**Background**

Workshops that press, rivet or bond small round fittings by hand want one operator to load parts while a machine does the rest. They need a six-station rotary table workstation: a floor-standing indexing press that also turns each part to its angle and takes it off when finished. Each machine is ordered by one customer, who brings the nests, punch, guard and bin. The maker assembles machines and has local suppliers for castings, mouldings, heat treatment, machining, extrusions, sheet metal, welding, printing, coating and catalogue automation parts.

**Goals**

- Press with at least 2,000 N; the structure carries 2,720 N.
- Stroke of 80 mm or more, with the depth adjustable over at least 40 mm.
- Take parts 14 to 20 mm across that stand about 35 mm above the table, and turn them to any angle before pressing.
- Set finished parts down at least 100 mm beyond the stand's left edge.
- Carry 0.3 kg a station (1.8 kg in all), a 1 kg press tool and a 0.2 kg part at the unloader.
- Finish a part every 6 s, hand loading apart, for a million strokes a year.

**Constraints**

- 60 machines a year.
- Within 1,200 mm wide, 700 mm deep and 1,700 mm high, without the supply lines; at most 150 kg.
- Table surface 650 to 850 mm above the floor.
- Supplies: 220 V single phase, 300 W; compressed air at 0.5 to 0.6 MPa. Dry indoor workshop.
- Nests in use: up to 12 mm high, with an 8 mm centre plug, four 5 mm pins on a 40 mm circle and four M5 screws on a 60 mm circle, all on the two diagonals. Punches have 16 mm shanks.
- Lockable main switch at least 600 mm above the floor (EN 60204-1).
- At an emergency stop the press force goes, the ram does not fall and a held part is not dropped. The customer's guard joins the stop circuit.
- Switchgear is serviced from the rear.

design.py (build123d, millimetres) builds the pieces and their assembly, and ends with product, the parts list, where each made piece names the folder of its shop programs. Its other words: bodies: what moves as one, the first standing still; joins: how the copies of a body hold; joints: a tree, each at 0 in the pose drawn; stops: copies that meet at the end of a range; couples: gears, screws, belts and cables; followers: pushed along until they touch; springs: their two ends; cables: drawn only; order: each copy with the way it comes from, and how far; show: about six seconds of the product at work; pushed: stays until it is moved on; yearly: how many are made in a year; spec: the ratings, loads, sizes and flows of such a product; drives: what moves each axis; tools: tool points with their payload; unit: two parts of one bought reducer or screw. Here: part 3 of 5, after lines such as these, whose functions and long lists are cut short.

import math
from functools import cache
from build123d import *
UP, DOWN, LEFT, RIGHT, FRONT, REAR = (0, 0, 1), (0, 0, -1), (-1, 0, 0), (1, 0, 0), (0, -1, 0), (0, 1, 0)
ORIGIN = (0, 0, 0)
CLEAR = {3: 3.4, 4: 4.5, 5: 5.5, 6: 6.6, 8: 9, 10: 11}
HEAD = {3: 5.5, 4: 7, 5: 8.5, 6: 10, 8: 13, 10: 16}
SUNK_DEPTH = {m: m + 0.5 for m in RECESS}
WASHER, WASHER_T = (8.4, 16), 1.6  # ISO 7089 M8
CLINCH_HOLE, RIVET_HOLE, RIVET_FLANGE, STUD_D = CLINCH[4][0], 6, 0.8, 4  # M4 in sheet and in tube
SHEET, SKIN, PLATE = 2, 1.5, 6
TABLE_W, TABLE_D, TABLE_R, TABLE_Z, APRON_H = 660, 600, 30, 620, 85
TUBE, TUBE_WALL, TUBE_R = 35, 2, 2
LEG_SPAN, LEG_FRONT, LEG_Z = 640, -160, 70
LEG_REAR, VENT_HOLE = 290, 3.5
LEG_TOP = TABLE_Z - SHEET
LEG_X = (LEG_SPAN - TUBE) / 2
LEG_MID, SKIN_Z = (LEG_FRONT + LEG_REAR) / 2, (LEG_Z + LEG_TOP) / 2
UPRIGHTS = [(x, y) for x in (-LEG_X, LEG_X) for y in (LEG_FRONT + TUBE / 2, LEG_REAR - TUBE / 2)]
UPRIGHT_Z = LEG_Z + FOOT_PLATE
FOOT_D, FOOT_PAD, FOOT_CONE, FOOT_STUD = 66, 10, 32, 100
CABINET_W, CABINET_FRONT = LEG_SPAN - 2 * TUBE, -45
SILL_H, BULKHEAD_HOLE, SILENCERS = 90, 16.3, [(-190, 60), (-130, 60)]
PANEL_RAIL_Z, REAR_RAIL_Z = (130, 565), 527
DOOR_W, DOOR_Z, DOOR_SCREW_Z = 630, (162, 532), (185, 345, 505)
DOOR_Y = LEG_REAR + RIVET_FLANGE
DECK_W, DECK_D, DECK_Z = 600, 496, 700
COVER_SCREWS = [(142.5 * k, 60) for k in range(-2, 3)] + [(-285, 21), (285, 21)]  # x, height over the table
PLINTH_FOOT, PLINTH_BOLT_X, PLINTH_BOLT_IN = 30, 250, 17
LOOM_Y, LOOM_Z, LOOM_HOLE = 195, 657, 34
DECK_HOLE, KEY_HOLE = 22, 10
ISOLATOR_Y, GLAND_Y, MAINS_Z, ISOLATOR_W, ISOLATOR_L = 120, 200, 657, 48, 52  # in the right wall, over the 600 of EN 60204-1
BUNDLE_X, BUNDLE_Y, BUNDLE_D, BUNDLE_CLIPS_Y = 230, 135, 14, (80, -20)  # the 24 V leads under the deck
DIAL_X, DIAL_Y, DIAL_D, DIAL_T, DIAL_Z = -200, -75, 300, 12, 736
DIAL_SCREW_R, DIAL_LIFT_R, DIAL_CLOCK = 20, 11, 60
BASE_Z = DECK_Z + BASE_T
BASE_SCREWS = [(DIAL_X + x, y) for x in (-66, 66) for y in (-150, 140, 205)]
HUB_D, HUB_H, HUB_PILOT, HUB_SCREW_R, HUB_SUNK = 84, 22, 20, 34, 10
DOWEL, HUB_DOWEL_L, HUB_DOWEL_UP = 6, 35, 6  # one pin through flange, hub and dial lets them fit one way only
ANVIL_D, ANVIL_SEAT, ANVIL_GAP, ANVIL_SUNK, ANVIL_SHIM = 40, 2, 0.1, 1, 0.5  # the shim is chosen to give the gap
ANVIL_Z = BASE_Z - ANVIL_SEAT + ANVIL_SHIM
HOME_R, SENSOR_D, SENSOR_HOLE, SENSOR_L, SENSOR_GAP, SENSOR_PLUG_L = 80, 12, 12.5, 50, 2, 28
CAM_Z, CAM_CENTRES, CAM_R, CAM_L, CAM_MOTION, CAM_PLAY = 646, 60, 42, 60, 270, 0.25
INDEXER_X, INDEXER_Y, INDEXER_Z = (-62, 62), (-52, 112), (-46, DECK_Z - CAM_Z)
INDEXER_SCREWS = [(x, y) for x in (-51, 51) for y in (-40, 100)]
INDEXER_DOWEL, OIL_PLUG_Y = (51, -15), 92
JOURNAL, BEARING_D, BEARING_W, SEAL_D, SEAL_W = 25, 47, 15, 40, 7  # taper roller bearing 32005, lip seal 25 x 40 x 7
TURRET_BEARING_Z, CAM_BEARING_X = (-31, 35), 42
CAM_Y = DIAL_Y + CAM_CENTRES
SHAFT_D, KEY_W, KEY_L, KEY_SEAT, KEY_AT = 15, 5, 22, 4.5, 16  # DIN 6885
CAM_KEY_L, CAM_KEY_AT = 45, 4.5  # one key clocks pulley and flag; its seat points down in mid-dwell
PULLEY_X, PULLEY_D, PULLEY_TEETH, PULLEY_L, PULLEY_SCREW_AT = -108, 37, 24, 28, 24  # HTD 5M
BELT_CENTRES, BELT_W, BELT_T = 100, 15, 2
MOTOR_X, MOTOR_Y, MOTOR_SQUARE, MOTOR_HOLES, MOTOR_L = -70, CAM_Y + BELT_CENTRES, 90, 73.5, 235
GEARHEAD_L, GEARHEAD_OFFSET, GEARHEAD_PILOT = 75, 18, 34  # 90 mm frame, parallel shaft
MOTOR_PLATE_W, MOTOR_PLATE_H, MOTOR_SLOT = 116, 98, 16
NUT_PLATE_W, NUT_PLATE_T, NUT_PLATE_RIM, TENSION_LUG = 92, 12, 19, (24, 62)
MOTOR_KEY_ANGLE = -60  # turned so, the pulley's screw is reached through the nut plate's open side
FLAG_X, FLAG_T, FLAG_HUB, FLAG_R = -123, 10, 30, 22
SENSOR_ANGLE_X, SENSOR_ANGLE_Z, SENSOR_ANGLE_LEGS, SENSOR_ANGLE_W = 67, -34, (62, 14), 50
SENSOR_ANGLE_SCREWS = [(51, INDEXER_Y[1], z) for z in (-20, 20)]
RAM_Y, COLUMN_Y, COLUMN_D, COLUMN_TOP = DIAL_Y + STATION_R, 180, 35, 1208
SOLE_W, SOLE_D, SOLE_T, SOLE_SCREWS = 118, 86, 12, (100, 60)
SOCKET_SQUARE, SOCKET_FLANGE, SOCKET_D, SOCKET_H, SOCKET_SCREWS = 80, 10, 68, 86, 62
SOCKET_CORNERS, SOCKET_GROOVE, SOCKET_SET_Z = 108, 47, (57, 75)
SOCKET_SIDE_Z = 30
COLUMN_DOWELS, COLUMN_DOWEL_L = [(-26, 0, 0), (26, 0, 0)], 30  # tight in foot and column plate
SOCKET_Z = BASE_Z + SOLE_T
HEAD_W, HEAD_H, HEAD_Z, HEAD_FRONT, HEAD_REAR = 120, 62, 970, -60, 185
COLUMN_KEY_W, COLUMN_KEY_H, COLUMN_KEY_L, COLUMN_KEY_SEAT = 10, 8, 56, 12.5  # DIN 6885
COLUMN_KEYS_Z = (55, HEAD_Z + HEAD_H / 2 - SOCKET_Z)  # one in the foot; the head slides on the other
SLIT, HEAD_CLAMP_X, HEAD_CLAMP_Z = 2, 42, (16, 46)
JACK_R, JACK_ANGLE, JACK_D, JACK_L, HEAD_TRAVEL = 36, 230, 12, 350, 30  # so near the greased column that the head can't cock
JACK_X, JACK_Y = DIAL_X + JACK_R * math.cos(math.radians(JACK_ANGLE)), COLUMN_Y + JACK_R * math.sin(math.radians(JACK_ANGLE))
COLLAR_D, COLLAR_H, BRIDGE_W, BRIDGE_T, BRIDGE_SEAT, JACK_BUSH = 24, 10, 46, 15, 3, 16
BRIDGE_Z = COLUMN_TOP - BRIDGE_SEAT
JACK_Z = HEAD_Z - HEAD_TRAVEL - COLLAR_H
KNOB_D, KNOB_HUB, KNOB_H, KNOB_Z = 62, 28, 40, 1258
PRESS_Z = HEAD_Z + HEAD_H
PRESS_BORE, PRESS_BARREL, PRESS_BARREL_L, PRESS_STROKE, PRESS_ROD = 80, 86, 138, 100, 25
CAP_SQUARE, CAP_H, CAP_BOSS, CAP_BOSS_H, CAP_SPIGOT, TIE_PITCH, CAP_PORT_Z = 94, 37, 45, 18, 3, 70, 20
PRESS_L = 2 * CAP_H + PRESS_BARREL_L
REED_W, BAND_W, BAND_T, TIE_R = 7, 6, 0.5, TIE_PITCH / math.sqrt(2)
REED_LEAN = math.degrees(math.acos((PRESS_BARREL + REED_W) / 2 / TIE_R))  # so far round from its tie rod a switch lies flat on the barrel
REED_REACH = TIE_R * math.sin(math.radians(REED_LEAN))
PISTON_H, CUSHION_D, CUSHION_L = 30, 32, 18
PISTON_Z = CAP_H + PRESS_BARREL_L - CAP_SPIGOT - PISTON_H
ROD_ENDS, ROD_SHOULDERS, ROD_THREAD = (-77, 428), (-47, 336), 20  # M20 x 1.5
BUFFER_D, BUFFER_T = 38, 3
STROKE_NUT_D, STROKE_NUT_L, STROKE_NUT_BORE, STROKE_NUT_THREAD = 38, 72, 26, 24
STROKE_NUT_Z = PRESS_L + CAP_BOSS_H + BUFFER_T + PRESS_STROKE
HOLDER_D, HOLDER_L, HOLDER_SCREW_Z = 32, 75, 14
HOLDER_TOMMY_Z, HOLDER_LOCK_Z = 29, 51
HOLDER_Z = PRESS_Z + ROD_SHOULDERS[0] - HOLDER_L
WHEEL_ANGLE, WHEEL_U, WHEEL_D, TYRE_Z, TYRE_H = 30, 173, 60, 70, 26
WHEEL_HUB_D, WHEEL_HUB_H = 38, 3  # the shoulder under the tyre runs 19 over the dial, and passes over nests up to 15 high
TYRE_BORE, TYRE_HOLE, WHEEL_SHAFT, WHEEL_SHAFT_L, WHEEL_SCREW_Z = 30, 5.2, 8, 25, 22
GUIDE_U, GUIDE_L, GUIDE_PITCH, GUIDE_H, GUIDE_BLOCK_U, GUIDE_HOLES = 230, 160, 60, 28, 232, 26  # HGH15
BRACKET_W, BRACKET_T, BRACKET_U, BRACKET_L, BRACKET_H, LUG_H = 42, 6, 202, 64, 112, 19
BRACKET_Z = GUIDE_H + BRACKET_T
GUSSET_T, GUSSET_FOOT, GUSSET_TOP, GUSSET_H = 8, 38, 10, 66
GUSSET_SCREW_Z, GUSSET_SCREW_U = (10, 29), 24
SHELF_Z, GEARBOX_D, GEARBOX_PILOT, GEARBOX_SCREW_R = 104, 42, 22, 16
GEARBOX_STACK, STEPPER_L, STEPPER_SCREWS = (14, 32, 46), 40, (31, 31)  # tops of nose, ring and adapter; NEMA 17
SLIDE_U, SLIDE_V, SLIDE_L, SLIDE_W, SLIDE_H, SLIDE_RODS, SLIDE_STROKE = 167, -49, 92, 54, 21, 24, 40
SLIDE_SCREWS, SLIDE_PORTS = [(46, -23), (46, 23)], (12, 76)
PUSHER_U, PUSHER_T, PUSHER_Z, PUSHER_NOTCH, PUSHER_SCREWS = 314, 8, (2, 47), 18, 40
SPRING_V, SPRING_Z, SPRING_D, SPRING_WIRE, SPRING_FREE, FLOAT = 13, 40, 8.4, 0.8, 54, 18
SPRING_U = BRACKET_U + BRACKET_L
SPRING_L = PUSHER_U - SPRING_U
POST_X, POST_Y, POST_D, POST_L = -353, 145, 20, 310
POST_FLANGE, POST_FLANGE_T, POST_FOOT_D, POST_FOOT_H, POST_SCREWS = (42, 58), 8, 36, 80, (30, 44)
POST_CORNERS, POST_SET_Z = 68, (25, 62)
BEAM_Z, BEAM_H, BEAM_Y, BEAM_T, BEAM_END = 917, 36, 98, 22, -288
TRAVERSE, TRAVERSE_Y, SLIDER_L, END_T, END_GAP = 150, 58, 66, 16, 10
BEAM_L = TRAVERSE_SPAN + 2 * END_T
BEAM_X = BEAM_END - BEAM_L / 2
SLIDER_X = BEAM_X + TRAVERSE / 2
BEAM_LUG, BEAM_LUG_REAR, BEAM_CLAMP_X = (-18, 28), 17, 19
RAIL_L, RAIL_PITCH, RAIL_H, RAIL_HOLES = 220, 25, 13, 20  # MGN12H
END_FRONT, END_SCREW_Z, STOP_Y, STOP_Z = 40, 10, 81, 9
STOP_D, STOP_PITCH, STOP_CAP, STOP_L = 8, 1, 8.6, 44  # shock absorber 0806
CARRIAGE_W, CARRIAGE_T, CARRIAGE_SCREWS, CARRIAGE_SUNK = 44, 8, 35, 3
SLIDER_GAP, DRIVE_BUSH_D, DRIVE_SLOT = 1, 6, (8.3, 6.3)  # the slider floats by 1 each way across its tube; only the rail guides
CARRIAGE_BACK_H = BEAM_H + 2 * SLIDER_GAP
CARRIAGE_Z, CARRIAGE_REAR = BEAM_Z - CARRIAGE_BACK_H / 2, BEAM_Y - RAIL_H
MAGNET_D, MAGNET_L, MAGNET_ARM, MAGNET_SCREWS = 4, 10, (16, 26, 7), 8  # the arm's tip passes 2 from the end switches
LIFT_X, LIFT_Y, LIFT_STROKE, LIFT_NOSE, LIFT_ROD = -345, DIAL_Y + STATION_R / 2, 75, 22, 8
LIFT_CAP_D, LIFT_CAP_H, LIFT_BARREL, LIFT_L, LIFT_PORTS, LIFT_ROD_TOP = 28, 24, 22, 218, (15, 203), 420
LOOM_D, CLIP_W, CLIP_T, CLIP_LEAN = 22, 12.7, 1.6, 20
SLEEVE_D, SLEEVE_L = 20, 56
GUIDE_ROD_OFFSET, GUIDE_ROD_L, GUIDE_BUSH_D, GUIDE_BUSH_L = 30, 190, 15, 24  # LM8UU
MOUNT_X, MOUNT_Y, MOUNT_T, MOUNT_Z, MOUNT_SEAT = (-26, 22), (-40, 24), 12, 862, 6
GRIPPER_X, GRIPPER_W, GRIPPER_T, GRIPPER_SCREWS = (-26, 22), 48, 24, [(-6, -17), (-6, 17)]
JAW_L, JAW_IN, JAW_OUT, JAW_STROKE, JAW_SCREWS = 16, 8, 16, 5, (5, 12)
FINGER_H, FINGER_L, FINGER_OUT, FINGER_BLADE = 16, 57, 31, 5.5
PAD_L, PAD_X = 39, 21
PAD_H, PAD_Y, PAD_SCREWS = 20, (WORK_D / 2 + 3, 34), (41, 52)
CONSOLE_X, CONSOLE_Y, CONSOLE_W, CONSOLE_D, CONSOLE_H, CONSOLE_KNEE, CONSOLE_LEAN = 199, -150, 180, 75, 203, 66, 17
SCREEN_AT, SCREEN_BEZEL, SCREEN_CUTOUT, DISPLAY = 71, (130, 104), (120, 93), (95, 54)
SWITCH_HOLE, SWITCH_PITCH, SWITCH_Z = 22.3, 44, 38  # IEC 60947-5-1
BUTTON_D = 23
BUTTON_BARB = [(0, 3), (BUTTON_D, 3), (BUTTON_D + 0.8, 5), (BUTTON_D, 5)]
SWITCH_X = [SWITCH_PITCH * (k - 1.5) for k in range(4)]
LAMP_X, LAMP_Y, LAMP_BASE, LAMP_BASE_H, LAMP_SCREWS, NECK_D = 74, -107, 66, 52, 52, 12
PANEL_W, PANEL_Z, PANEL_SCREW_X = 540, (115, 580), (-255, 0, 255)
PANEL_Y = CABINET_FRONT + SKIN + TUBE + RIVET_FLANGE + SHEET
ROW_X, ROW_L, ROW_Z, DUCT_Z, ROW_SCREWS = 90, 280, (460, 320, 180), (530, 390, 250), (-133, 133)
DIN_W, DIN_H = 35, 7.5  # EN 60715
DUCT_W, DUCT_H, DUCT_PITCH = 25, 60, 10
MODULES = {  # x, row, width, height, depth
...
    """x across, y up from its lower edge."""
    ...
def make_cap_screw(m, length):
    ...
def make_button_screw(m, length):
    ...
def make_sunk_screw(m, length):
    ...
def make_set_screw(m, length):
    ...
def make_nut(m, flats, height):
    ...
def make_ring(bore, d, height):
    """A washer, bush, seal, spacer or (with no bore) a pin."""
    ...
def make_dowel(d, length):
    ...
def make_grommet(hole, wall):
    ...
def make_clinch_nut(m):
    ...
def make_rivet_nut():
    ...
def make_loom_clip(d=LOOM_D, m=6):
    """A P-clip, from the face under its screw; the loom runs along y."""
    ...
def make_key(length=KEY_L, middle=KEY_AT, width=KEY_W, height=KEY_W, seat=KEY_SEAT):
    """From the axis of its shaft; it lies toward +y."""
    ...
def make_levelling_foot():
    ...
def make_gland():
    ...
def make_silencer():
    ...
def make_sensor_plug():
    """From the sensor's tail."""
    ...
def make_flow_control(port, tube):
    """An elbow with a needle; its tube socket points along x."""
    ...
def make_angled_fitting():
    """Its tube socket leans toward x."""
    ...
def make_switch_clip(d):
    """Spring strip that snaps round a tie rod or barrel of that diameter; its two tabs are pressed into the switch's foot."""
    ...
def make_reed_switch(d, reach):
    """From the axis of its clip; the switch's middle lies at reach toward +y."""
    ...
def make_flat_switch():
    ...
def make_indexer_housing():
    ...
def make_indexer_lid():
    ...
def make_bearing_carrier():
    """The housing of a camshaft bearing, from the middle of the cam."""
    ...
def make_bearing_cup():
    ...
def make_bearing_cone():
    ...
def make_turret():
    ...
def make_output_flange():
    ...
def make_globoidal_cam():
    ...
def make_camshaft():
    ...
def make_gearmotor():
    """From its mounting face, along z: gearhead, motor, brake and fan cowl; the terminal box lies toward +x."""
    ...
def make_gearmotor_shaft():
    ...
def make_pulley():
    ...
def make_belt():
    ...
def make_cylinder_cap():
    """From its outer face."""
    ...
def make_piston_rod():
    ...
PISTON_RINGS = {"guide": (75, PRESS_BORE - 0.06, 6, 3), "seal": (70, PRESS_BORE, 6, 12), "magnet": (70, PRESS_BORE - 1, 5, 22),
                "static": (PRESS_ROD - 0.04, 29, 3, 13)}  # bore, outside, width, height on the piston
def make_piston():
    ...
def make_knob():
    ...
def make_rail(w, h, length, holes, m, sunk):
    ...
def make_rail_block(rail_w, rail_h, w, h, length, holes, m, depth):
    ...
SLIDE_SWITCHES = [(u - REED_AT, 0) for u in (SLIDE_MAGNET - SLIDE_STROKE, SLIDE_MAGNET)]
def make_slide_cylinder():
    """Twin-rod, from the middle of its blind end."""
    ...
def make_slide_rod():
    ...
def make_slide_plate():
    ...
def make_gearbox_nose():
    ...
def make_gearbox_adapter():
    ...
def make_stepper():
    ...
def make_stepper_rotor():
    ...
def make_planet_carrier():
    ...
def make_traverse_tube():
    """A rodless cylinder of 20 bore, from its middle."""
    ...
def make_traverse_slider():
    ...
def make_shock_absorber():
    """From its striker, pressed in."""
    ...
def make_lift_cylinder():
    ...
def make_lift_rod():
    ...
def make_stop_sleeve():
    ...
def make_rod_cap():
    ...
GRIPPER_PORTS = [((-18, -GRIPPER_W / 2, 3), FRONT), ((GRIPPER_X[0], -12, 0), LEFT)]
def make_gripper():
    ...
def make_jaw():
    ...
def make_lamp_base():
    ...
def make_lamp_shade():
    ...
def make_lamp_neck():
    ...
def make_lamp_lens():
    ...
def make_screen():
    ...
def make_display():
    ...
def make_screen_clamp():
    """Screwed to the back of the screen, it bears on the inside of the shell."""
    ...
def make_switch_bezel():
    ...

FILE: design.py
@cache
def make_contact_block():
    """With its M22 ring nut, from the back of the panel."""
    with BuildPart() as p:
        boss([ORIGIN], DOWN, 29, 8)
        block(about(28), about(30), (-34, -8), 2)
        drill([ORIGIN], UP, 22, 15)
    return p.part


@cache
def make_button():
    with BuildPart() as p:
        turn([*BUTTON_BARB, (BUTTON_D, 12), (0, 12)])
        fillet(p.edges().group_by(Axis.Z)[-1], 1.5)
    return p.part


@cache
def make_selector():
    with BuildPart() as p:
        add(make_button())
        block((-14, 11), about(7), (11, 24), 2)
    return p.part


def make_mushroom():
    with BuildPart() as p:
        turn([*BUTTON_BARB, (BUTTON_D, 17), (34, 17), (34, 26), (0, 28)])
        fillet(p.edges().filter_by(GeomType.CIRCLE).sort_by(Axis.Z)[-1], 3)
    return p.part


def make_isolator_plate():
    """From the wall's outside"""
    with BuildPart() as p:
        block(about(ISOLATOR_W), about(ISOLATOR_W), (0, 8), 4)
        boss([ORIGIN], DOWN, 22, 14)
        turn([*BUTTON_BARB, (BUTTON_D, 8), (0, 8)], mode=Mode.SUBTRACT)
        block((16, 23), (5, 9), (8, 26))  # the padlock's eye
        drill([(19.5, 9, 21)], REAR, 4.5, 4)
    return p.part


def make_isolator_handle():
    """Switched on. A quarter turn brings its hole in line with the plate's eye"""
    with BuildPart() as p:
        add(make_button())
        block(about(9), (-15, 24), (11, 30), 2)
        drill([(4.5, 19.5, 21)], RIGHT, 4.5, 9)
    return p.part


def make_isolator_block():
    """With its ring nut and terminal shrouds, from the wall's inside"""
    with BuildPart() as p:
        boss([ORIGIN], DOWN, 29, 8)
        block(about(ISOLATOR_W), about(ISOLATOR_W), (-ISOLATOR_L, -8), 3)
        drill([ORIGIN], UP, 22, 15)
    return p.part


# ---- Switchgear and valves, each from its seat on the control plate, facing +y

@cache
def make_din_rail():
    half = [(0, 13.5), (DIN_H - 1, 13.5), (DIN_H - 1, DIN_W / 2), (DIN_H, DIN_W / 2), (DIN_H, 12.5), (1, 12.5)]
    with BuildPart() as p:
        prism(half + [(y, -z) for y, z in half[::-1]], ROW_L, Plane.YZ.offset(-ROW_L / 2))
        drill([(x, 0, 0) for x in ROW_SCREWS], FRONT, CLEAR[4], 1)
    return p.part


@cache
def make_wire_duct():
    with BuildPart() as p:
        block(about(ROW_L), (0, DUCT_H), about(DUCT_W))
        pocket(about(ROW_L), (2, DUCT_H), about(DUCT_W - 3))
        with Locations((0, DUCT_H / 2 + 8, 0)), GridLocations(DUCT_PITCH, 0, ROW_L // DUCT_PITCH - 1, 1):
            Box(7, DUCT_H, DUCT_W, mode=Mode.SUBTRACT)
        drill([(x, 0, 0) for x in ROW_SCREWS], FRONT, CLEAR[4], 2)
    return p.part


def make_module(name):
    """A unit for the top-hat rail: a case with a row of terminals above and below, and a groove for the rail."""
    _, _, w, h, depth = MODULES[name]
    ways = [DUCT_PITCH * k for k in range(-6, 7) if abs(DUCT_PITCH * k) < w / 2 - 3]
    shoulder = min(depth - 8, 62)
    with BuildPart() as p:
        block(about(w), (DIN_H - 3, shoulder), about(h))
        pocket(about(w), (DIN_H - 1, DIN_H), about(DIN_W))
        pocket(about(w), (0, DIN_H), about(DIN_W - 1))
        for x in (range(-44, 45, 8) if name == "Relay board" else [0]):
            block(about(6 if name == "Relay board" else w, x), (shoulder, depth), about(h - 32))
        drill([(x, shoulder, z) for x in ways for z in about(h - 14)], REAR, 5, 4)
        if name == "Breaker":
            block(about(w - 6), (depth, depth + 9), (2, 9))
    return p.part


def make_manifold():
    with BuildPart() as p:
        block(about(MANIFOLD_L), (0, MANIFOLD_T), about(MANIFOLD_H))
        drill([(x, 0, 0) for x in about(MANIFOLD_SCREWS)], FRONT, CLEAR[4], MANIFOLD_T)
        boss([(x, MANIFOLD_T / 2, -MANIFOLD_H / 2) for x in MANIFOLD_PORTS], DOWN, 16, FITTING_L)
    return p.part


@cache
def make_valve():
    with BuildPart() as p:
        block(about(22), (0, 35), (-38, 38), 2)
        for z in ((-78, -38), (38, 78)):  # coils
            block(about(21), (2, 32), z, 3)
        boss([(0, 35, z) for z in about(22)], REAR, 14, 14)
        boss([(0, 35, z) for z in about(50)], REAR, HEAD[3], 3)  # its screws
    return p.part


@cache
def make_check_valve():
    """On a valve's two outlets. It shuts only the line that holds the load; the other passes freely, and its pressure opens the check."""
    with BuildPart() as p:
        block(about(22), (0, CHECK_VALVE_H - 10), about(42), 2)
        boss([(0, CHECK_VALVE_H - 10, z) for z in about(22)], REAR, 14, 10)
        boss([(0, 10, -21)], DOWN, 8, 5)  # bleed button
    return p.part


def make_air_unit():
    """Along x: lockable hand valve, filter-regulator, soft-start dump valve, the outlet for the small cylinders, and the press's regulator with its outlet."""
    regulators = (AIR_FILTER, AIR_PRESS)
    with BuildPart() as p:
        block(about(112), (0, 2), about(88))
        block(about(AIR_L), (2, AIR_OUT + 20), about(40), 4)
        boss([(-AIR_L / 2, AIR_OUT, 0)], LEFT, 14, FITTING_L)
        boss([(AIR_HAND, AIR_OUT, 20)], UP, 26, 12)
        block(about(26, AIR_HAND), about(8, AIR_OUT), (32, 48), 2)
        drill([(AIR_HAND + 6, AIR_OUT + 4, 40)], REAR, 7, 8)  # for a padlock
        boss([(x, AIR_OUT, 20) for x in regulators], UP, 30, 42)  # knobs
        boss([(x, AIR_OUT + 20, 0) for x in regulators], REAR, 38, 20)  # gauges
        drill([(x, AIR_OUT + 40, 0) for x in regulators], REAR, 34, 2)
        boss([(AIR_FILTER, AIR_OUT, -20)], DOWN, 34, 75)  # bowl
        boss([(AIR_FILTER, AIR_OUT, -95)], DOWN, 10, 12)  # drain cock
        block(about(22, AIR_DUMP), about(28, AIR_OUT), (-60, -20), 3)  # coil
        block(about(16, AIR_OUTLETS[1]), about(16, AIR_OUT), (-20, 8), 2)
        boss([(x, AIR_OUT, -20) for x in AIR_OUTLETS], DOWN, 14, FITTING_L)
        drill([(x, 0, z) for x, z in AIR_SCREWS], FRONT, CLEAR[4], 2)
    return p.part


# ---- Assembly

def at(spots, out, piece, place=Pos()):
    return [place * facing(s, out) * piece for s in spots]


def raised(points, z):
    return [(q[0], q[1], z) for q in points]


def on_plate(points, height):
    return [(x, PANEL_Y + height, z) for x, z in points]


def on_rail(name):
    return Pos(MODULES[name][0], PANEL_Y, ROW_Z[MODULES[name][1]]) * make_module(name)


PLINTH_ENDS = [Rot(0, 0, angle) * Pos(0, -DECK_D / 2, TABLE_Z) for angle in (0, 180)]
PLINTH_BOLTS = corners(2 * PLINTH_BOLT_X, DECK_D - 2 * PLINTH_BOLT_IN)
CROSS_RAILS = [(CABINET_FRONT + SKIN + TUBE / 2, z) for z in PANEL_RAIL_Z] + [(LEG_REAR - TUBE / 2, REAR_RAIL_Z)]
SKINS = [facing((x, LEG_MID, SKIN_Z), RIGHT, REAR) for leg in (-LEG_X, LEG_X) for x in about(TUBE - SKIN, leg)]
AIR_FIXINGS = [AIR_UNIT * facing((x, 0, z), REAR) for x, z in AIR_SCREWS]
CABLE_CLIPS = [*[facing(s, DOWN, RIGHT) for s in raised(BUNDLE_SCREWS, DECK_Z - PLATE)],
               facing((CABINET_W / 2 - RIVET_FLANGE, *spot(AIR_FIXINGS[0])[1:]), LEFT, FRONT)]
ISOLATOR, GLAND = (facing((DECK_W / 2, y, MAINS_Z), RIGHT, REAR) for y in (ISOLATOR_Y, GLAND_Y))
PLUGS = {name: facing((PLUG_X, PANEL_Y + CHANNEL_D, z), REAR, LEFT) for name, z in PLUG_Z.items()}
CAM_SIDES = [CAMSHAFT * facing(ORIGIN, way, REAR) for way in (LEFT, RIGHT)]
BEARINGS = [INDEXER * facing((0, 0, z), way) for z, way in zip(TURRET_BEARING_Z, (DOWN, UP))] + [side * Pos(0, 0, CAM_BEARING_X) for side in CAM_SIDES]
LIP_SEALS = [seat * Pos(0, 0, BEARING_W + 1) for seat in BEARINGS[1:]]
PULLEYS = [facing((PULLEY_X, y, CAM_Z), RIGHT, FRONT) * Rot(0, 0, angle) for y, angle in ((CAM_Y, 0), (MOTOR_Y, MOTOR_KEY_ANGLE))]
FLAG = facing((FLAG_X, CAM_Y, CAM_Z), RIGHT, FRONT)
MOTOR = facing((MOTOR_X, MOTOR_Y + GEARHEAD_OFFSET, CAM_Z), RIGHT, REAR)
TENSIONER = facing(spot(MOTOR, MOTOR_PLATE_W / 2, 0, -PLATE - NUT_PLATE_T / 2), REAR, LEFT)
SENSOR_ANGLE = INDEXER * facing((SENSOR_ANGLE_X, INDEXER_Y[1], SENSOR_ANGLE_Z), REAR, RIGHT)
SENSORS = [facing((FLAG_X + FLAG_T / 2, CAM_Y + FLAG_R + SENSOR_GAP, CAM_Z), REAR), facing((DIAL_X, DIAL_Y - HOME_R, DIAL_Z - 4 - SENSOR_GAP), DOWN)]
SENSOR_NUTS = ([facing((FLAG_X + FLAG_T / 2, DIAL_Y + INDEXER_Y[1] + y, CAM_Z), way) for y, way in ((SHEET, REAR), (0, FRONT))]
               + [facing((DIAL_X, DIAL_Y - HOME_R, z), way) for z, way in ((BASE_Z, UP), (DECK_Z, DOWN))])
DIAL = Pos(DIAL_X, DIAL_Y, DIAL_Z)
HUB = DIAL * Pos(0, 0, -HUB_H)
SOCKET = Pos(DIAL_X, COLUMN_Y, SOCKET_Z)
COLLARS_Z = (JACK_Z, PRESS_Z + HEAD_TRAVEL, BRIDGE_Z - COLLAR_H - 0.1, BRIDGE_Z + BRIDGE_T)
PISTON = PRESS * Pos(0, 0, PISTON_Z)
PRESS_PORTS = [end * facing((-CAP_SQUARE / 2, 0, CAP_PORT_Z), LEFT, UP) for end in PRESS_ENDS]
PRESS_SWITCHES = [PISTON * Pos(-TIE_PITCH / 2, TIE_PITCH / 2, 21 - z) * Rot(0, 0, -45 - REED_LEAN) for z in (0, PRESS_STROKE - 4)]
WHEEL_UPRIGHT = WHEEL_UNIT * facing((BRACKET_U, 0, 0), RIGHT, REAR)
WHEEL_HUB = WHEEL_UNIT * Pos(WHEEL_U, 0, TYRE_Z - WHEEL_HUB_H)
STEPPER = WHEEL_DRIVE * Pos(0, 0, GEARBOX_STACK[2])
PUSHER = WHEEL_UNIT * facing((PUSHER_U, 0, 0), RIGHT, REAR)
SPRINGS = [WHEEL_UNIT * facing((SPRING_U, v, SPRING_Z), RIGHT) for v in about(2 * SPRING_V)]
SLIDE_ELBOWS = [SLIDE * facing((u, -SLIDE_W / 2, 0), FRONT, way) for u, way in zip(SLIDE_PORTS, (RIGHT, LEFT))]
POST = Pos(POST_X, POST_Y, BASE_Z)
BEAM = Pos(BEAM_X, BEAM_Y, BEAM_Z)
BEAM_CLAMPS = [(POST_X + BEAM_CLAMP_X, POST_Y + BEAM_LUG_REAR, z) for z in about(2 * STOP_Z, BEAM_Z)]
LOOM_CLIP = facing(BEAM_CLAMPS[1], REAR, LEFT) * Rot(0, 0, -CLIP_LEAN)
TRAVERSE_AXIS = Pos(BEAM_X, TRAVERSE_Y, BEAM_Z)
TRAVERSE_ENDS = [TRAVERSE_AXIS * facing((x, 0, 0), way, UP) for x, way in zip(about(BEAM_L), (LEFT, RIGHT))]
TRAVERSE_ELBOWS = [end * Pos(0, 0, 7) for end in TRAVERSE_ENDS]
STRIKERS = [(LIFT_X - TRAVERSE - CARRIAGE_W / 2, LEFT), (LIFT_X + CARRIAGE_W / 2, RIGHT)]
CARRIAGE_BACK = facing((LIFT_X, CARRIAGE_REAR, BEAM_Z), FRONT, RIGHT)
ARM = Pos(LIFT_X, CARRIAGE_REAR - CARRIAGE_T, CARRIAGE_Z + CARRIAGE_BACK_H)
LIFT_ELBOWS = [LIFT * facing((-LIFT_CAP_D / 2 - 0.5, 0, z), LEFT, way) for z, way in zip(LIFT_PORTS, (UP, DOWN))]
LIFT_SWITCHES = [LIFT * Pos(0, 0, LIFT_L - LIFT_CAP_H - 14 - z) for z in (0, LIFT_STROKE)]
GRIPPER_ELBOWS = [GRIPPER * facing(*mouth, way) for mouth, way in zip(GRIPPER_PORTS, (LEFT, REAR))]
FLAT_SWITCHES = [SLIDE * Pos(u, v, SLIDE_H / 2) for u, v in SLIDE_SWITCHES] + [BEAM * Pos(*s) for s in REED_SCREWS]
SWITCHES = [CONSOLE * facing((x, 0, SWITCH_Z), FRONT, RIGHT) for x in SWITCH_X]
SWITCH_BACKS = [place * Pos(0, 0, -SHEET) for place in SWITCHES]
DOOR_FIXINGS = [(x, z) for x in (-LEG_X, LEG_X) for z in DOOR_SCREW_Z]
PANEL_FIXINGS = [(x, z) for x in PANEL_SCREW_X for z in PANEL_RAIL_Z]
EARTH_POINTS = [facing(on_plate([PLATE_STUD], 0)[0], REAR, DOWN), facing((*FLOOR_STUD, LEG_Z + SKIN), UP, FRONT),  # on bare metal; the wire leaves along x
                facing((DOOR_STUD[0], DOOR_Y, DOOR_STUD[1]), FRONT, UP), facing((DECK_W / 2 - SHEET, *PLINTH_STUD), LEFT, REAR)]

if __name__ == "__main__":
    front_upright, rear_upright, leg_rail, cross_rail = make_front_upright(), make_rear_upright(), make_leg_rail(), make_cross_rail()
    leg_skin, foot_plate, apron, plinth_end, plinth_cover = make_leg_skin(), make_foot_plate(), make_apron(), make_plinth_end(), make_plinth_cover()
    wheel_spring, end_block, finger, finger_pad, cheek = make_wheel_spring(), make_end_block(), make_finger(), make_finger_pad(), make_console_cheek()
    air_skin, column_key = make_air_skin(), make_key(COLUMN_KEY_L, 0, COLUMN_KEY_W, COLUMN_KEY_H, COLUMN_KEY_SEAT)
    piston_ring = lambda kind: PISTON * Pos(0, 0, PISTON_RINGS[kind][3]) * make_ring(*PISTON_RINGS[kind][:3])
    assembly = Compound(children=[
        *[Pos(x, y, UPRIGHT_Z) * front_upright for x, y in UPRIGHTS[::2]],  # Front upright
        *[Pos(x, y, UPRIGHT_Z) * rear_upright for x, y in UPRIGHTS[1::2]],  # Rear upright
        *[facing((x, LEG_FRONT + TUBE, z), REAR, RIGHT) * leg_rail for x in (-LEG_X, LEG_X) for z in (LEG_Z + TUBE / 2, LEG_TOP - TUBE / 2)],  # Leg rail
        *[place * leg_skin for place in SKINS[:2]],  # Leg skin
        *[place * air_skin for place in SKINS[2:]],  # Air skin
        *[Pos(x, y, LEG_Z) * foot_plate for x, y in UPRIGHTS],  # Foot plate
        *[facing((-CABINET_W / 2, y, z), RIGHT, DOWN) * cross_rail for y, z in CROSS_RAILS],  # Cross rail
        Pos(0, CABINET_FRONT, LEG_Z) * make_cabinet(),  # Cabinet-1
        Pos(0, 0, TABLE_Z) * make_table_top(),  # Table top-1
        *[Rot(0, 0, angle) * facing((0, -TABLE_D / 2, LEG_TOP - (APRON_H - SHEET) / 2), REAR, UP) * apron for angle in (0, 180)],  # Apron
        *at(raised(UPRIGHTS, 0), UP, make_levelling_foot()),  # Levelling foot
        *at(raised(UPRIGHTS, 0), UP, make_ring(0, FOOT_D, FOOT_PAD)),  # Foot pad
        *at(raised(UPRIGHTS, LEG_Z), DOWN, make_nut(12, 18, 6)),  # Foot nut
        *at([(x, LEG_REAR, z) for x, z in DOOR_FIXINGS] + on_plate(PANEL_FIXINGS, -SHEET - RIVET_FLANGE), REAR, make_rivet_nut()),  # Rivet nut
        *[place * Pos(0, 0, -RIVET_FLANGE) * make_rivet_nut() for place in AIR_FIXINGS + CABLE_CLIPS[2:]],  # Rivet nut
        facing((0, DOOR_Y, DOOR_Z[0]), REAR, LEFT) * make_rear_door(),  # Rear door-1
        *at([(x, DOOR_Y + SKIN, z) for x, z in DOOR_FIXINGS], REAR, make_button_screw(4, 12)),  # Door screw
        AIR_UNIT * make_air_unit(),  # Air unit-1
        *[place * Pos(0, 0, 2) * make_button_screw(4, 12) for place in AIR_FIXINGS],  # Air unit screw

        *[facing((x, AIR_WAY_Y, AIR_WAY_Z), way) * make_grommet(LOOM_HOLE, SKIN) for x, way in zip(about(TUBE, LEG_X), (LEFT, RIGHT))],  # Leg grommet
        *at(raised(SILENCERS, LEG_Z), DOWN, make_silencer()),  # Exhaust silencer
        *at(raised(SILENCERS, LEG_Z + SKIN), UP, make_nut(16, 24, 8)),  # Bulkhead nut

        Pos(0, 0, DECK_Z) * make_deck(),  # Deck-1
        *[end * plinth_end for end in PLINTH_ENDS],  # Plinth end
        facing((-DECK_W / 2, 0, TABLE_Z), RIGHT, REAR) * make_plinth_left(),  # Plinth left-1
        facing((DECK_W / 2 - SHEET, 0, TABLE_Z), RIGHT, REAR) * make_plinth_right(),  # Plinth right-1
        *at(raised(PLINTH_BOLTS, TABLE_Z + SHEET), UP, make_clinch_nut(6)),  # Clinch nut
        *[end * facing((x, SHEET, z), REAR) * make_clinch_nut(4) for end in PLINTH_ENDS for x, z in COVER_SCREWS],  # Cover nut
        *at(raised(PLINTH_BOLTS, LEG_TOP), DOWN, make_cap_screw(6, 10)),  # Plinth screw
        *[end * plinth_cover for end in PLINTH_ENDS],  # Plinth cover
        *[end * facing((x, -SHEET, z), FRONT) * make_button_screw(4, 8) for end in PLINTH_ENDS for x, z in COVER_SCREWS],  # Cover screw
        *at(DECK_WAYS, UP, make_grommet(DECK_HOLE, PLATE)),  # Deck grommet
        facing((-DECK_W / 2, LOOM_Y, LOOM_Z), LEFT) * make_grommet(LOOM_HOLE, SHEET),  # Loom grommet-1
        GLAND * make_gland(),  # Mains gland-1
        *at([(0, 0, -SHEET)], DOWN, make_nut(16, 24, 8), GLAND),  # Bulkhead nut
        ISOLATOR * make_isolator_plate(),  # Isolator plate-1
        ISOLATOR * make_isolator_handle(),  # Isolator handle-1
        ISOLATOR * Pos(0, 0, -SHEET) * make_isolator_block(),  # Isolator block-1
        *[place * make_loom_clip(BUNDLE_D, 4) for place in CABLE_CLIPS],  # Cable clip
        *[place * Pos(0, 0, CLIP_T) * make_button_screw(4, 6) for place in CABLE_CLIPS],  # Clip screw

        Pos(DIAL_X, DIAL_Y, DECK_Z) * make_base_plate(),  # Base plate-1
        *at(raised(BASE_SCREWS, BASE_Z), UP, make_cap_screw(6, 25)),  # Base screw
        INDEXER * make_indexer_housing(),  # Indexer housing-1
        INDEXER * make_indexer_lid(),  # Indexer lid-1
        *[side * make_bearing_carrier() for side in CAM_SIDES],  # Bearing carrier
        *[seat * make_bearing_cup() for seat in BEARINGS],  # Bearing cup
        *[seat * make_bearing_cone() for seat in BEARINGS],  # Bearing cone
        *[seat * make_ring(JOURNAL, SEAL_D, SEAL_W) for seat in LIP_SEALS],  # Lip seal
        INDEXER * make_turret(),  # Turret-1
        HUB * make_output_flange(),  # Output flange-1
        CAMSHAFT * make_globoidal_cam(),  # Globoidal cam-1
        CAMSHAFT * make_camshaft(),  # Camshaft-1
        *at(raised(INDEXER_SCREWS, BASE_Z - SUNK_DEPTH[8] - CAM_Z), UP, make_cap_screw(8, 20), INDEXER),  # Indexer screw
        INDEXER * Pos(*INDEXER_DOWEL, INDEXER_Z[1] - 10) * make_dowel(DOWEL, 20),  # Indexer dowel-1
        MOTOR * Pos(0, 0, -PLATE) * make_motor_plate(),  # Motor plate-1
        MOTOR * make_gearmotor(),  # Gearmotor-1
        PULLEYS[1] * make_gearmotor_shaft(),  # Gearmotor shaft-1
        *at(corners(MOTOR_HOLES, MOTOR_HOLES, GEARHEAD_L), UP, make_cap_screw(8, 90), MOTOR),  # Motor screw
        MOTOR * Pos(0, 0, -PLATE - NUT_PLATE_T) * make_nut_plate(),  # Nut plate-1
        TENSIONER * make_tension_lug(),  # Tension lug-1
        TENSIONER * Pos(0, 0, PLATE) * make_cap_screw(6, 30),  # Tension screw-1
        *[place * make_pulley() for place in PULLEYS],  # Pulley
        PULLEYS[0] * make_key(CAM_KEY_L, CAM_KEY_AT),  # Camshaft key-1
        PULLEYS[1] * make_key(),  # Key-1
        *[place * facing((0, KEY_SEAT + KEY_W + 5, PULLEY_SCREW_AT), REAR) * make_set_screw(4, 5) for place in PULLEYS],  # Pulley screw
        facing((PULLEY_X + 2.5, CAM_Y + BELT_CENTRES / 2, CAM_Z), RIGHT, REAR) * make_belt(),  # Belt-1
        FLAG * make_dwell_flag(),  # Dwell flag-1
        FLAG * facing((0, KEY_SEAT + KEY_W + 6, FLAG_T / 2), REAR) * make_set_screw(5, 6),  # Flag screw-1
        SENSOR_ANGLE * make_sensor_angle(),  # Sensor angle-1
        *at(SENSOR_ANGLE_SCREWS, REAR, make_cap_screw(5, 10), INDEXER * Pos(0, SHEET, 0)),  # Angle screw
        *[place * make_ring(0, SENSOR_D, SENSOR_L) for place in SENSORS],  # Proximity sensor
        *[place * make_nut(SENSOR_D, 18, 6) for place in SENSOR_NUTS],  # Sensor nut
        *[place * Pos(0, 0, SENSOR_L) * make_sensor_plug() for place in SENSORS],  # Sensor plug

        HUB * make_dial_hub(),  # Dial hub-1
        *at(circle(HUB_SCREW_R, 4, 0, HUB_H - HUB_SUNK), UP, make_cap_screw(6, 20), HUB),  # Hub screw
        *at(raised(HUB_DOWEL, HUB_DOWEL_UP - HUB_DOWEL_L), UP, make_dowel(DOWEL, HUB_DOWEL_L), DIAL),  # Dial dowel
        DIAL * make_dial(),  # Dial-1
        *at(circle(DIAL_SCREW_R, 4, DIAL_CLOCK, DIAL_T), UP, make_sunk_screw(5, 20), DIAL),  # Dial screw
        DIAL * facing((0, -HOME_R, 0), DOWN) * make_cap_screw(4, 6),  # Home dog-1
        Pos(DIAL_X, RAM_Y, ANVIL_Z - ANVIL_SHIM) * make_ring(25, 35, ANVIL_SHIM),  # Anvil shim-1
        Pos(DIAL_X, RAM_Y, ANVIL_Z) * make_anvil(),  # Anvil-1
        Pos(DIAL_X, RAM_Y, DIAL_Z - ANVIL_GAP - ANVIL_SUNK) * make_sunk_screw(8, 30),  # Anvil screw-1

        SOCKET * Pos(0, 0, -SOLE_T) * make_column_plate(),  # Column plate-1
        *at(raised(COLUMN_DOWELS, -(SOLE_T + COLUMN_DOWEL_L) / 2), UP, make_dowel(DOWEL, COLUMN_DOWEL_L), SOCKET),  # Column dowel
        *at(corners(*SOLE_SCREWS), UP, make_ring(*WASHER, WASHER_T), SOCKET),  # Column washer
        *at(corners(*SOLE_SCREWS, WASHER_T), UP, make_cap_screw(8, 25), SOCKET),  # Column plate screw
        SOCKET * make_column_foot(),  # Column foot-1
        *at(corners(SOCKET_SCREWS, SOCKET_SCREWS, SOCKET_FLANGE), UP, make_button_screw(8, 20), SOCKET),  # Column foot screw
        *at([(0, -COLUMN_KEY_SEAT - COLUMN_KEY_H - 12, z) for z in SOCKET_SET_Z], FRONT, make_set_screw(10, 12), SOCKET),  # Column set screw
        SOCKET * facing((COLUMN_D / 2 + 20, 0, SOCKET_SIDE_Z), RIGHT) * make_set_screw(8, 20),  # Column side screw-1
        SOCKET * make_column(),  # Column-1
        *[SOCKET * Pos(0, 0, z) * Rot(0, 0, 180) * column_key for z in COLUMN_KEYS_Z],  # Column key
        SOCKET * facing((0, 0, -SOLE_T), DOWN) * make_sunk_screw(10, 30),  # Column draw screw-1
        Pos(DIAL_X, COLUMN_Y, BRIDGE_Z) * Rot(0, 0, JACK_ANGLE) * make_column_bridge(),  # Column bridge-1
        Pos(DIAL_X, COLUMN_Y, BRIDGE_Z + BRIDGE_T) * make_cap_screw(10, 30),  # Bridge screw-1
        Pos(JACK_X, JACK_Y, BRIDGE_Z) * make_ring(JACK_D + 0.06, JACK_BUSH + 0.04, BRIDGE_T),  # Jack bush-1
        Pos(JACK_X, JACK_Y, JACK_Z) * make_ring(0, JACK_D, JACK_L),  # Jack screw-1
        *[Pos(JACK_X, JACK_Y, z) * make_ring(JACK_D, COLLAR_D, COLLAR_H) for z in COLLARS_Z],  # Jack collar
        Pos(JACK_X, JACK_Y, KNOB_Z) * make_knob(),  # Knob-1
        facing((JACK_X, JACK_Y, KNOB_Z), DOWN) * make_nut(JACK_D, 18, 6),  # Knob nut-1
        Pos(DIAL_X, RAM_Y, HEAD_Z) * make_head(),  # Head-1
        *at([(DIAL_X + HEAD_CLAMP_X, RAM_Y + HEAD_REAR, HEAD_Z + z) for z in HEAD_CLAMP_Z], REAR, make_cap_screw(8, 60)),  # Head clamp screw
        *at(corners(TIE_PITCH, TIE_PITCH, 16 - HEAD_H), DOWN, make_cap_screw(10, 65), PRESS),  # Cylinder screw
        *[end * make_cylinder_cap() for end in PRESS_ENDS],  # Cylinder cap
        PRESS * Pos(0, 0, CAP_H) * make_ring(PRESS_BORE, PRESS_BARREL, PRESS_BARREL_L),  # Cylinder barrel-1
        *at(corners(TIE_PITCH, TIE_PITCH, CAP_H - 14), UP, make_ring(0, 10, PRESS_BARREL_L + 28), PRESS),  # Tie rod
        *[end * Pos(0, 0, -CAP_BOSS_H) * make_ring(PRESS_ROD - 0.04, 33, 7) for end in PRESS_ENDS],  # Rod seal
        *[end * Pos(0, 0, 7 - CAP_BOSS_H) * make_ring(PRESS_ROD + 0.02, 29, 23) for end in PRESS_ENDS],  # Rod bush
        *[end * Pos(0, 0, CAP_H + CAP_SPIGOT - 5) * make_ring(CUSHION_D, 42, 5) for end in PRESS_ENDS],  # Cushion seal
        *[end * Pos(0, 0, CAP_H) * make_ring(PRESS_BORE - 4, PRESS_BORE, CAP_SPIGOT - 1) for end in PRESS_ENDS],  # Barrel seal
        PRESS * make_piston_rod(),  # Piston rod-1
        PISTON * make_piston(),  # Piston-1
        piston_ring("guide"),  # Piston guide ring-1
        piston_ring("seal"),  # Piston seal-1
        piston_ring("magnet"),  # Piston magnet-1
        piston_ring("static"),  # Piston static seal-1
        *[PISTON * Pos(0, 0, z) * make_ring(PRESS_ROD - 0.04, CUSHION_D, CUSHION_L) for z in (-CUSHION_L, PISTON_H)],  # Cushion sleeve
        PRESS * Pos(0, 0, PRESS_L + CAP_BOSS_H) * make_ring(PRESS_ROD + 0.5, BUFFER_D, BUFFER_T),  # Stroke pad-1
        PRESS * Pos(0, 0, STROKE_NUT_Z) * make_stroke_nut(),  # Stroke nut-1
        PRESS * Pos(0, 0, STROKE_NUT_Z + STROKE_NUT_L) * make_nut(ROD_THREAD, 30, 10),  # Stroke lock nut-1
        Pos(DIAL_X, RAM_Y, HOLDER_Z) * make_tool_holder(),  # Tool holder-1
        facing((DIAL_X - HOLDER_D / 2, RAM_Y, HOLDER_Z + HOLDER_SCREW_Z), LEFT) * make_cap_screw(5, 10),  # Tool screw-1
        facing((DIAL_X, RAM_Y + HOLDER_D / 2, HOLDER_Z + HOLDER_LOCK_Z), REAR) * make_set_screw(5, 6),  # Holder lock screw-1
        PRESS_PORTS[0] * make_flow_control("G3/8", 8),  # Press flow control-1
        PRESS_PORTS[1] * make_angled_fitting(),  # Press fitting-1
        *[place * make_reed_switch(10, REED_REACH) for place in PRESS_SWITCHES],  # Press reed switch
        *[place * make_switch_clip(10) for place in PRESS_SWITCHES],  # Press switch clip

        WHEEL_UNIT * Pos(GUIDE_U, 0, 0) * make_rail(15, 15, GUIDE_L, [u - GUIDE_U for u, _ in GUIDE_SCREWS], 4, 5),  # Wheel rail-1
        *at(raised(GUIDE_SCREWS, 10), UP, make_cap_screw(4, 16), WHEEL_UNIT),  # Wheel rail screw
        WHEEL_UNIT * Pos(GUIDE_BLOCK_U, 0, 0) * make_rail_block(15, 15, 34, GUIDE_H, 61.4, GUIDE_HOLES, 4, 5),  # Wheel rail block-1
        WHEEL_UNIT * Pos(BRACKET_U + BRACKET_T, 0, GUIDE_H) * make_wheel_saddle(),  # Wheel saddle-1
        *at(corners(GUIDE_HOLES, GUIDE_HOLES, BRACKET_Z, GUIDE_BLOCK_U), UP, make_sunk_screw(4, 10), WHEEL_UNIT),  # Saddle screw
        WHEEL_UPRIGHT * Pos(0, GUIDE_H, 0) * make_wheel_upright(),  # Wheel upright-1
        *at(raised(UPRIGHT_SCREWS, 0), DOWN, make_cap_screw(3, 12), WHEEL_UPRIGHT),  # Upright screw
        WHEEL_UNIT * facing((BRACKET_U + BRACKET_T, GUSSET_T / 2, BRACKET_Z), FRONT, RIGHT) * make_wheel_gusset(),  # Wheel gusset-1
        WHEEL_UNIT * facing((BRACKET_U + BRACKET_T + GUSSET_SCREW_U, 0, GUIDE_H), DOWN) * make_sunk_screw(3, 12),  # Gusset screw-1
        WHEEL_DRIVE * Pos(0, 0, -BRACKET_T) * make_wheel_shelf(),  # Wheel shelf-1
        *at(raised(SHELF_SCREWS, BRACKET_T), UP, make_cap_screw(3, 12), WHEEL_UPRIGHT),  # Shelf screw
        *at(circle(GEARBOX_SCREW_R, 4, 45, -BRACKET_T), DOWN, make_sunk_screw(3, 12), WHEEL_DRIVE),  # Gearbox screw
        WHEEL_DRIVE * make_gearbox_nose(),  # Gearbox nose-1
        *[WHEEL_DRIVE * Pos(0, 0, z) * make_ring(WHEEL_SHAFT, 16, 5) for z in (0, GEARBOX_STACK[0] - 5)],  # Gearbox bearing
        WHEEL_DRIVE * Pos(0, 0, GEARBOX_STACK[0]) * make_ring(32, GEARBOX_D, GEARBOX_STACK[1] - GEARBOX_STACK[0]),  # Gearbox ring-1
        WHEEL_DRIVE * Pos(0, 0, GEARBOX_STACK[1]) * make_gearbox_adapter(),  # Gearbox adapter-1
        WHEEL_DRIVE * make_planet_carrier(),  # Planet carrier-1
        STEPPER * make_stepper(),  # Stepper stator-1
        STEPPER * make_stepper_rotor(),  # Stepper rotor-1
        *at(corners(*STEPPER_SCREWS, STEPPER_L - 2), UP, make_button_screw(3, 35), STEPPER),  # Stepper screw
        WHEEL_HUB * make_wheel_hub(),  # Wheel hub-1
        WHEEL_HUB * Pos(0, 0, WHEEL_HUB_H) * make_tyre(),  # Tyre-1
        WHEEL_HUB * facing((0, WHEEL_SHAFT / 2 - 0.5 + 20, WHEEL_SCREW_Z), REAR) * make_set_screw(5, 20),  # Wheel screw-1
        SLIDE * make_slide_cylinder(),  # Slide cylinder-1
        *[SLIDE * Pos(0, v, 0) * make_slide_rod() for v in about(SLIDE_RODS)],  # Slide rod
        SLIDE * Pos(PUSHER_U - SLIDE_U, 0, 0) * make_slide_plate(),  # Slide end plate-1
        *at(raised(SLIDE_SCREWS, SLIDE_H / 2), UP, make_cap_screw(4, 30), SLIDE),  # Slide screw
        PUSHER * make_pusher(),  # Pusher-1
        *at([(v, SLIDE_H / 2, PUSHER_T) for v in about(PUSHER_SCREWS, SLIDE_V)], UP, make_cap_screw(4, 16), PUSHER),  # Pusher screw
        *[place * wheel_spring for place in SPRINGS],  # Wheel spring
        *[place * facing((0, 0, -BRACKET_T), DOWN) * make_cap_screw(4, 60) for place in SPRINGS],  # Spring bolt
        *[place * Pos(0, 0, FLOAT) * make_ring(4, 6, SPRING_L - FLOAT) for place in SPRINGS],  # Spring spacer
        *[place * make_flow_control("M5", 4) for place in SLIDE_ELBOWS + GRIPPER_ELBOWS],  # Small flow control
        *[place * make_flat_switch() for place in FLAT_SWITCHES],  # Flat reed switch
        *[place * Pos(0, 0, 5) * make_button_screw(3, 10) for place in FLAT_SWITCHES],  # Reed screw

        POST * make_post_foot(),  # Post foot-1
        *at(corners(*POST_SCREWS, POST_FLANGE_T), UP, make_cap_screw(5, 20), POST),  # Post foot screw
        *at([(POST_D / 2 + 10, 0, z) for z in POST_SET_Z], RIGHT, make_set_screw(6, 10), POST),  # Post set screw
        POST * make_post(),  # Post-1
        BEAM * make_beam(),  # Beam-1
        LOOM_CLIP * make_loom_clip(),  # Loom clip-1
        *at([BEAM_CLAMPS[0], spot(LOOM_CLIP, 0, 0, CLIP_T)], REAR, make_cap_screw(6, 30)),  # Beam clamp screw
        BEAM * facing(ORIGIN, FRONT, RIGHT) * make_rail(12, 8, RAIL_L, RAIL_SCREWS, 3, 4.5),  # Traverse rail-1
        *at([(x, -3.5, 0) for x in RAIL_SCREWS], FRONT, make_cap_screw(3, 10), BEAM),  # Traverse rail screw
        CARRIAGE_BACK * Pos(0, 0, -RAIL_H) * make_rail_block(12, 8, 27, RAIL_H, 45.4, RAIL_HOLES, 3, 3.5),  # Traverse rail block-1
        CARRIAGE_BACK * make_carriage_back(),  # Carriage back-1
        *at(corners(RAIL_HOLES, RAIL_HOLES, CARRIAGE_T - CARRIAGE_SUNK), UP, make_cap_screw(3, 8), CARRIAGE_BACK),  # Carriage back screw
        ARM * make_magnet_arm(),  # Magnet arm-1
        ARM * facing((-MAGNET_L / 2, *MAGNET_SEAT), RIGHT) * make_ring(0, MAGNET_D, MAGNET_L),  # Carriage magnet-1
        *at(MAGNET_FIXINGS, UP, make_cap_screw(3, 12), ARM),  # Magnet arm screw
        *[TRAVERSE_AXIS * facing((x, 0, 0), RIGHT, REAR) * end_block for x in about(BEAM_L - END_T)],  # End block
        *at([(x, BEAM_T, z) for x, z in END_SCREWS], REAR, make_cap_screw(5, 30), BEAM),  # End block screw
        TRAVERSE_AXIS * make_traverse_tube(),  # Traverse tube-1
        Pos(SLIDER_X, TRAVERSE_Y, BEAM_Z) * make_traverse_slider(),  # Traverse slider-1
        *[end * make_nut(20, 26, 6) for end in TRAVERSE_ENDS],  # Traverse nut
        *[facing((x, STOP_Y, z), way) * make_shock_absorber() for x, way in STRIKERS for z in about(2 * STOP_Z, BEAM_Z)],  # Shock absorber
        *[facing((x, STOP_Y, z), way) * make_nut(STOP_D, 13, 4) for x, way in zip(about(BEAM_L, BEAM_X), (LEFT, RIGHT)) for z in about(2 * STOP_Z, BEAM_Z)],  # Absorber nut
        LIFT * make_carriage(),  # Carriage-1
        *at(DRIVE_PINS, UP, make_ring(4.1, DRIVE_BUSH_D, CARRIAGE_T + 2 * SLIDER_GAP)),  # Drive bush
        *at(DRIVE_PINS, DOWN, make_cap_screw(4, 16)),  # Carriage screw
        *at([(LIFT_X + x, CARRIAGE_REAR - CARRIAGE_T / 2, CARRIAGE_Z - CARRIAGE_T) for x in CARRIAGE_SCREW_X], DOWN, make_cap_screw(4, 16)),  # Carriage screw
        LIFT * make_lift_cylinder(),  # Lift cylinder-1
        LIFT * make_lift_rod(),  # Lift rod-1
        LIFT * Pos(0, 0, LIFT_L + LIFT_STROKE) * make_stop_sleeve(),  # Stop sleeve-1
        LIFT * Pos(0, 0, LIFT_L + LIFT_STROKE + SLEEVE_L) * make_nut(LIFT_ROD, 13, 6.8),  # Sleeve nut-1
        LIFT * Pos(0, 0, LIFT_ROD_TOP) * make_rod_cap(),  # Rod cap-1
        LIFT * facing((0, 0, -CARRIAGE_T), DOWN) * make_nut(LIFT_NOSE, 27, 7),  # Nose nut-1
        *[place * make_flow_control("G1/8", 6) for place in TRAVERSE_ELBOWS],  # Flow control
        *[place * make_flow_control("G1/8", 4) for place in LIFT_ELBOWS],  # Lift flow control
        *[place * make_reed_switch(LIFT_BARREL, (LIFT_BARREL + REED_W) / 2) for place in LIFT_SWITCHES],  # Lift reed switch
        *[place * make_switch_clip(LIFT_BARREL) for place in LIFT_SWITCHES],  # Lift switch clip
        LIFT * Pos(0, -GUIDE_ROD_OFFSET, -CARRIAGE_T) * make_ring(LIFT_ROD + 0.06, GUIDE_BUSH_D - 0.03, GUIDE_BUSH_L),  # Guide bush-1
        Pos(LIFT_X, LIFT_Y - GUIDE_ROD_OFFSET, MOUNT_Z + MOUNT_T - MOUNT_SEAT) * make_guide_rod(),  # Guide rod-1
        facing((LIFT_X, LIFT_Y - GUIDE_ROD_OFFSET, MOUNT_Z), DOWN) * make_sunk_screw(4, 12),  # Guide rod screw-1
        Pos(LIFT_X, LIFT_Y, MOUNT_Z) * make_gripper_mount(),  # Gripper mount-1
        Pos(LIFT_X, LIFT_Y, MOUNT_Z + MOUNT_T) * make_nut(LIFT_ROD, 13, 6.8),  # Lift rod nut-1
        GRIPPER * make_gripper(),  # Gripper-1
        *at(raised(GRIPPER_SCREWS, 6 - GRIPPER_T / 2), DOWN, make_cap_screw(4, 25), GRIPPER),  # Gripper screw
        *[side * make_jaw() for side in JAWS],  # Jaw
        *[side * finger for side in JAWS],  # Finger
        *[side * facing((x, FINGER_OUT, 0), REAR) * make_cap_screw(3, 20) for side in JAWS for x in JAW_SCREWS],  # Finger screw
        *[side * Pos(PAD_X, 0, 0) * finger_pad for side in JAWS],  # Finger pad
        *[side * facing((x, PAD_Y[1], 0), REAR) * make_button_screw(3, 8) for side in JAWS for x in PAD_SCREWS],  # Pad screw

        CONSOLE * make_console_shell(),  # Console shell-1
        *[CONSOLE * facing((x, 0, 0), RIGHT, REAR) * cheek for x in (-CONSOLE_W / 2, CONSOLE_W / 2 - SHEET)],  # Console cheek
        CONSOLE * make_console_floor(),  # Console floor-1
        *at(raised(CONSOLE_FEET, SHEET), UP, make_clinch_nut(4), CONSOLE),  # Console nut

        *at([(x, CONSOLE_D - SHEET, z) for x, z in CONSOLE_SCREWS], FRONT, make_clinch_nut(4), CONSOLE),  # Console nut
        *at(raised(CONSOLE_FEET, -PLATE), DOWN, make_cap_screw(4, 12), CONSOLE),  # Console screw
        CONSOLE * facing((0, CONSOLE_D, 0), REAR, LEFT) * make_console_back(),  # Console back-1
        *at([(x, CONSOLE_D + SKIN, z) for x, z in CONSOLE_SCREWS], REAR, make_button_screw(4, 8), CONSOLE),  # Console back screw
        CONSOLE * SCREEN * make_screen(),  # Touch screen-1
        CONSOLE * SCREEN * make_display(),  # Display-1
        *[CONSOLE * SCREEN * Rot(0, 0, angle) * make_screen_clamp() for angle in (0, 180)],  # Screen clamp
        *at([(x, 0, -30) for x in about(SCREEN_CUTOUT[0] - 16)], DOWN, make_button_screw(4, 8), CONSOLE * SCREEN),  # Screen screw
        *[place * make_switch_bezel() for place in SWITCHES],  # Switch bezel
        *[place * make_contact_block() for place in SWITCH_BACKS],  # Contact block
        SWITCHES[0] * Rot(0, 0, 45) * make_selector(),  # Selector-1
        SWITCHES[1] * make_button(),  # Start button-1
        SWITCHES[2] * make_button(),  # Reset button-1
        SWITCHES[3] * make_mushroom(),  # Stop button-1
        LAMP * make_lamp_base(),  # Lamp base-1
        LAMP * make_lamp_neck(),  # Lamp neck-1
        LAMP * SHADE * make_lamp_shade(),  # Lamp shade-1
        LAMP * SHADE * make_lamp_lens(),  # Lamp lens-1
        *at(corners(LAMP_SCREWS, LAMP_SCREWS, 10), UP, make_cap_screw(4, 16), LAMP),  # Lamp screw

        facing((0, PANEL_Y, PANEL_Z[0]), FRONT, RIGHT) * make_control_plate(),  # Control plate-1
        *at(on_plate(PLATE_FIXINGS, -SHEET), FRONT, make_clinch_nut(4)),  # Plate nut
        *at(on_plate(PANEL_FIXINGS, 0), REAR, make_button_screw(4, 12)),  # Control plate screw
        *[Pos(ROW_X, PANEL_Y, z) * make_din_rail() for z in ROW_Z],  # DIN rail
        *at(on_plate(RAIL_FIXINGS, 1), REAR, make_button_screw(4, 6)),  # DIN rail screw
        *[Pos(ROW_X, PANEL_Y, z) * make_wire_duct() for z in DUCT_Z],  # Wire duct
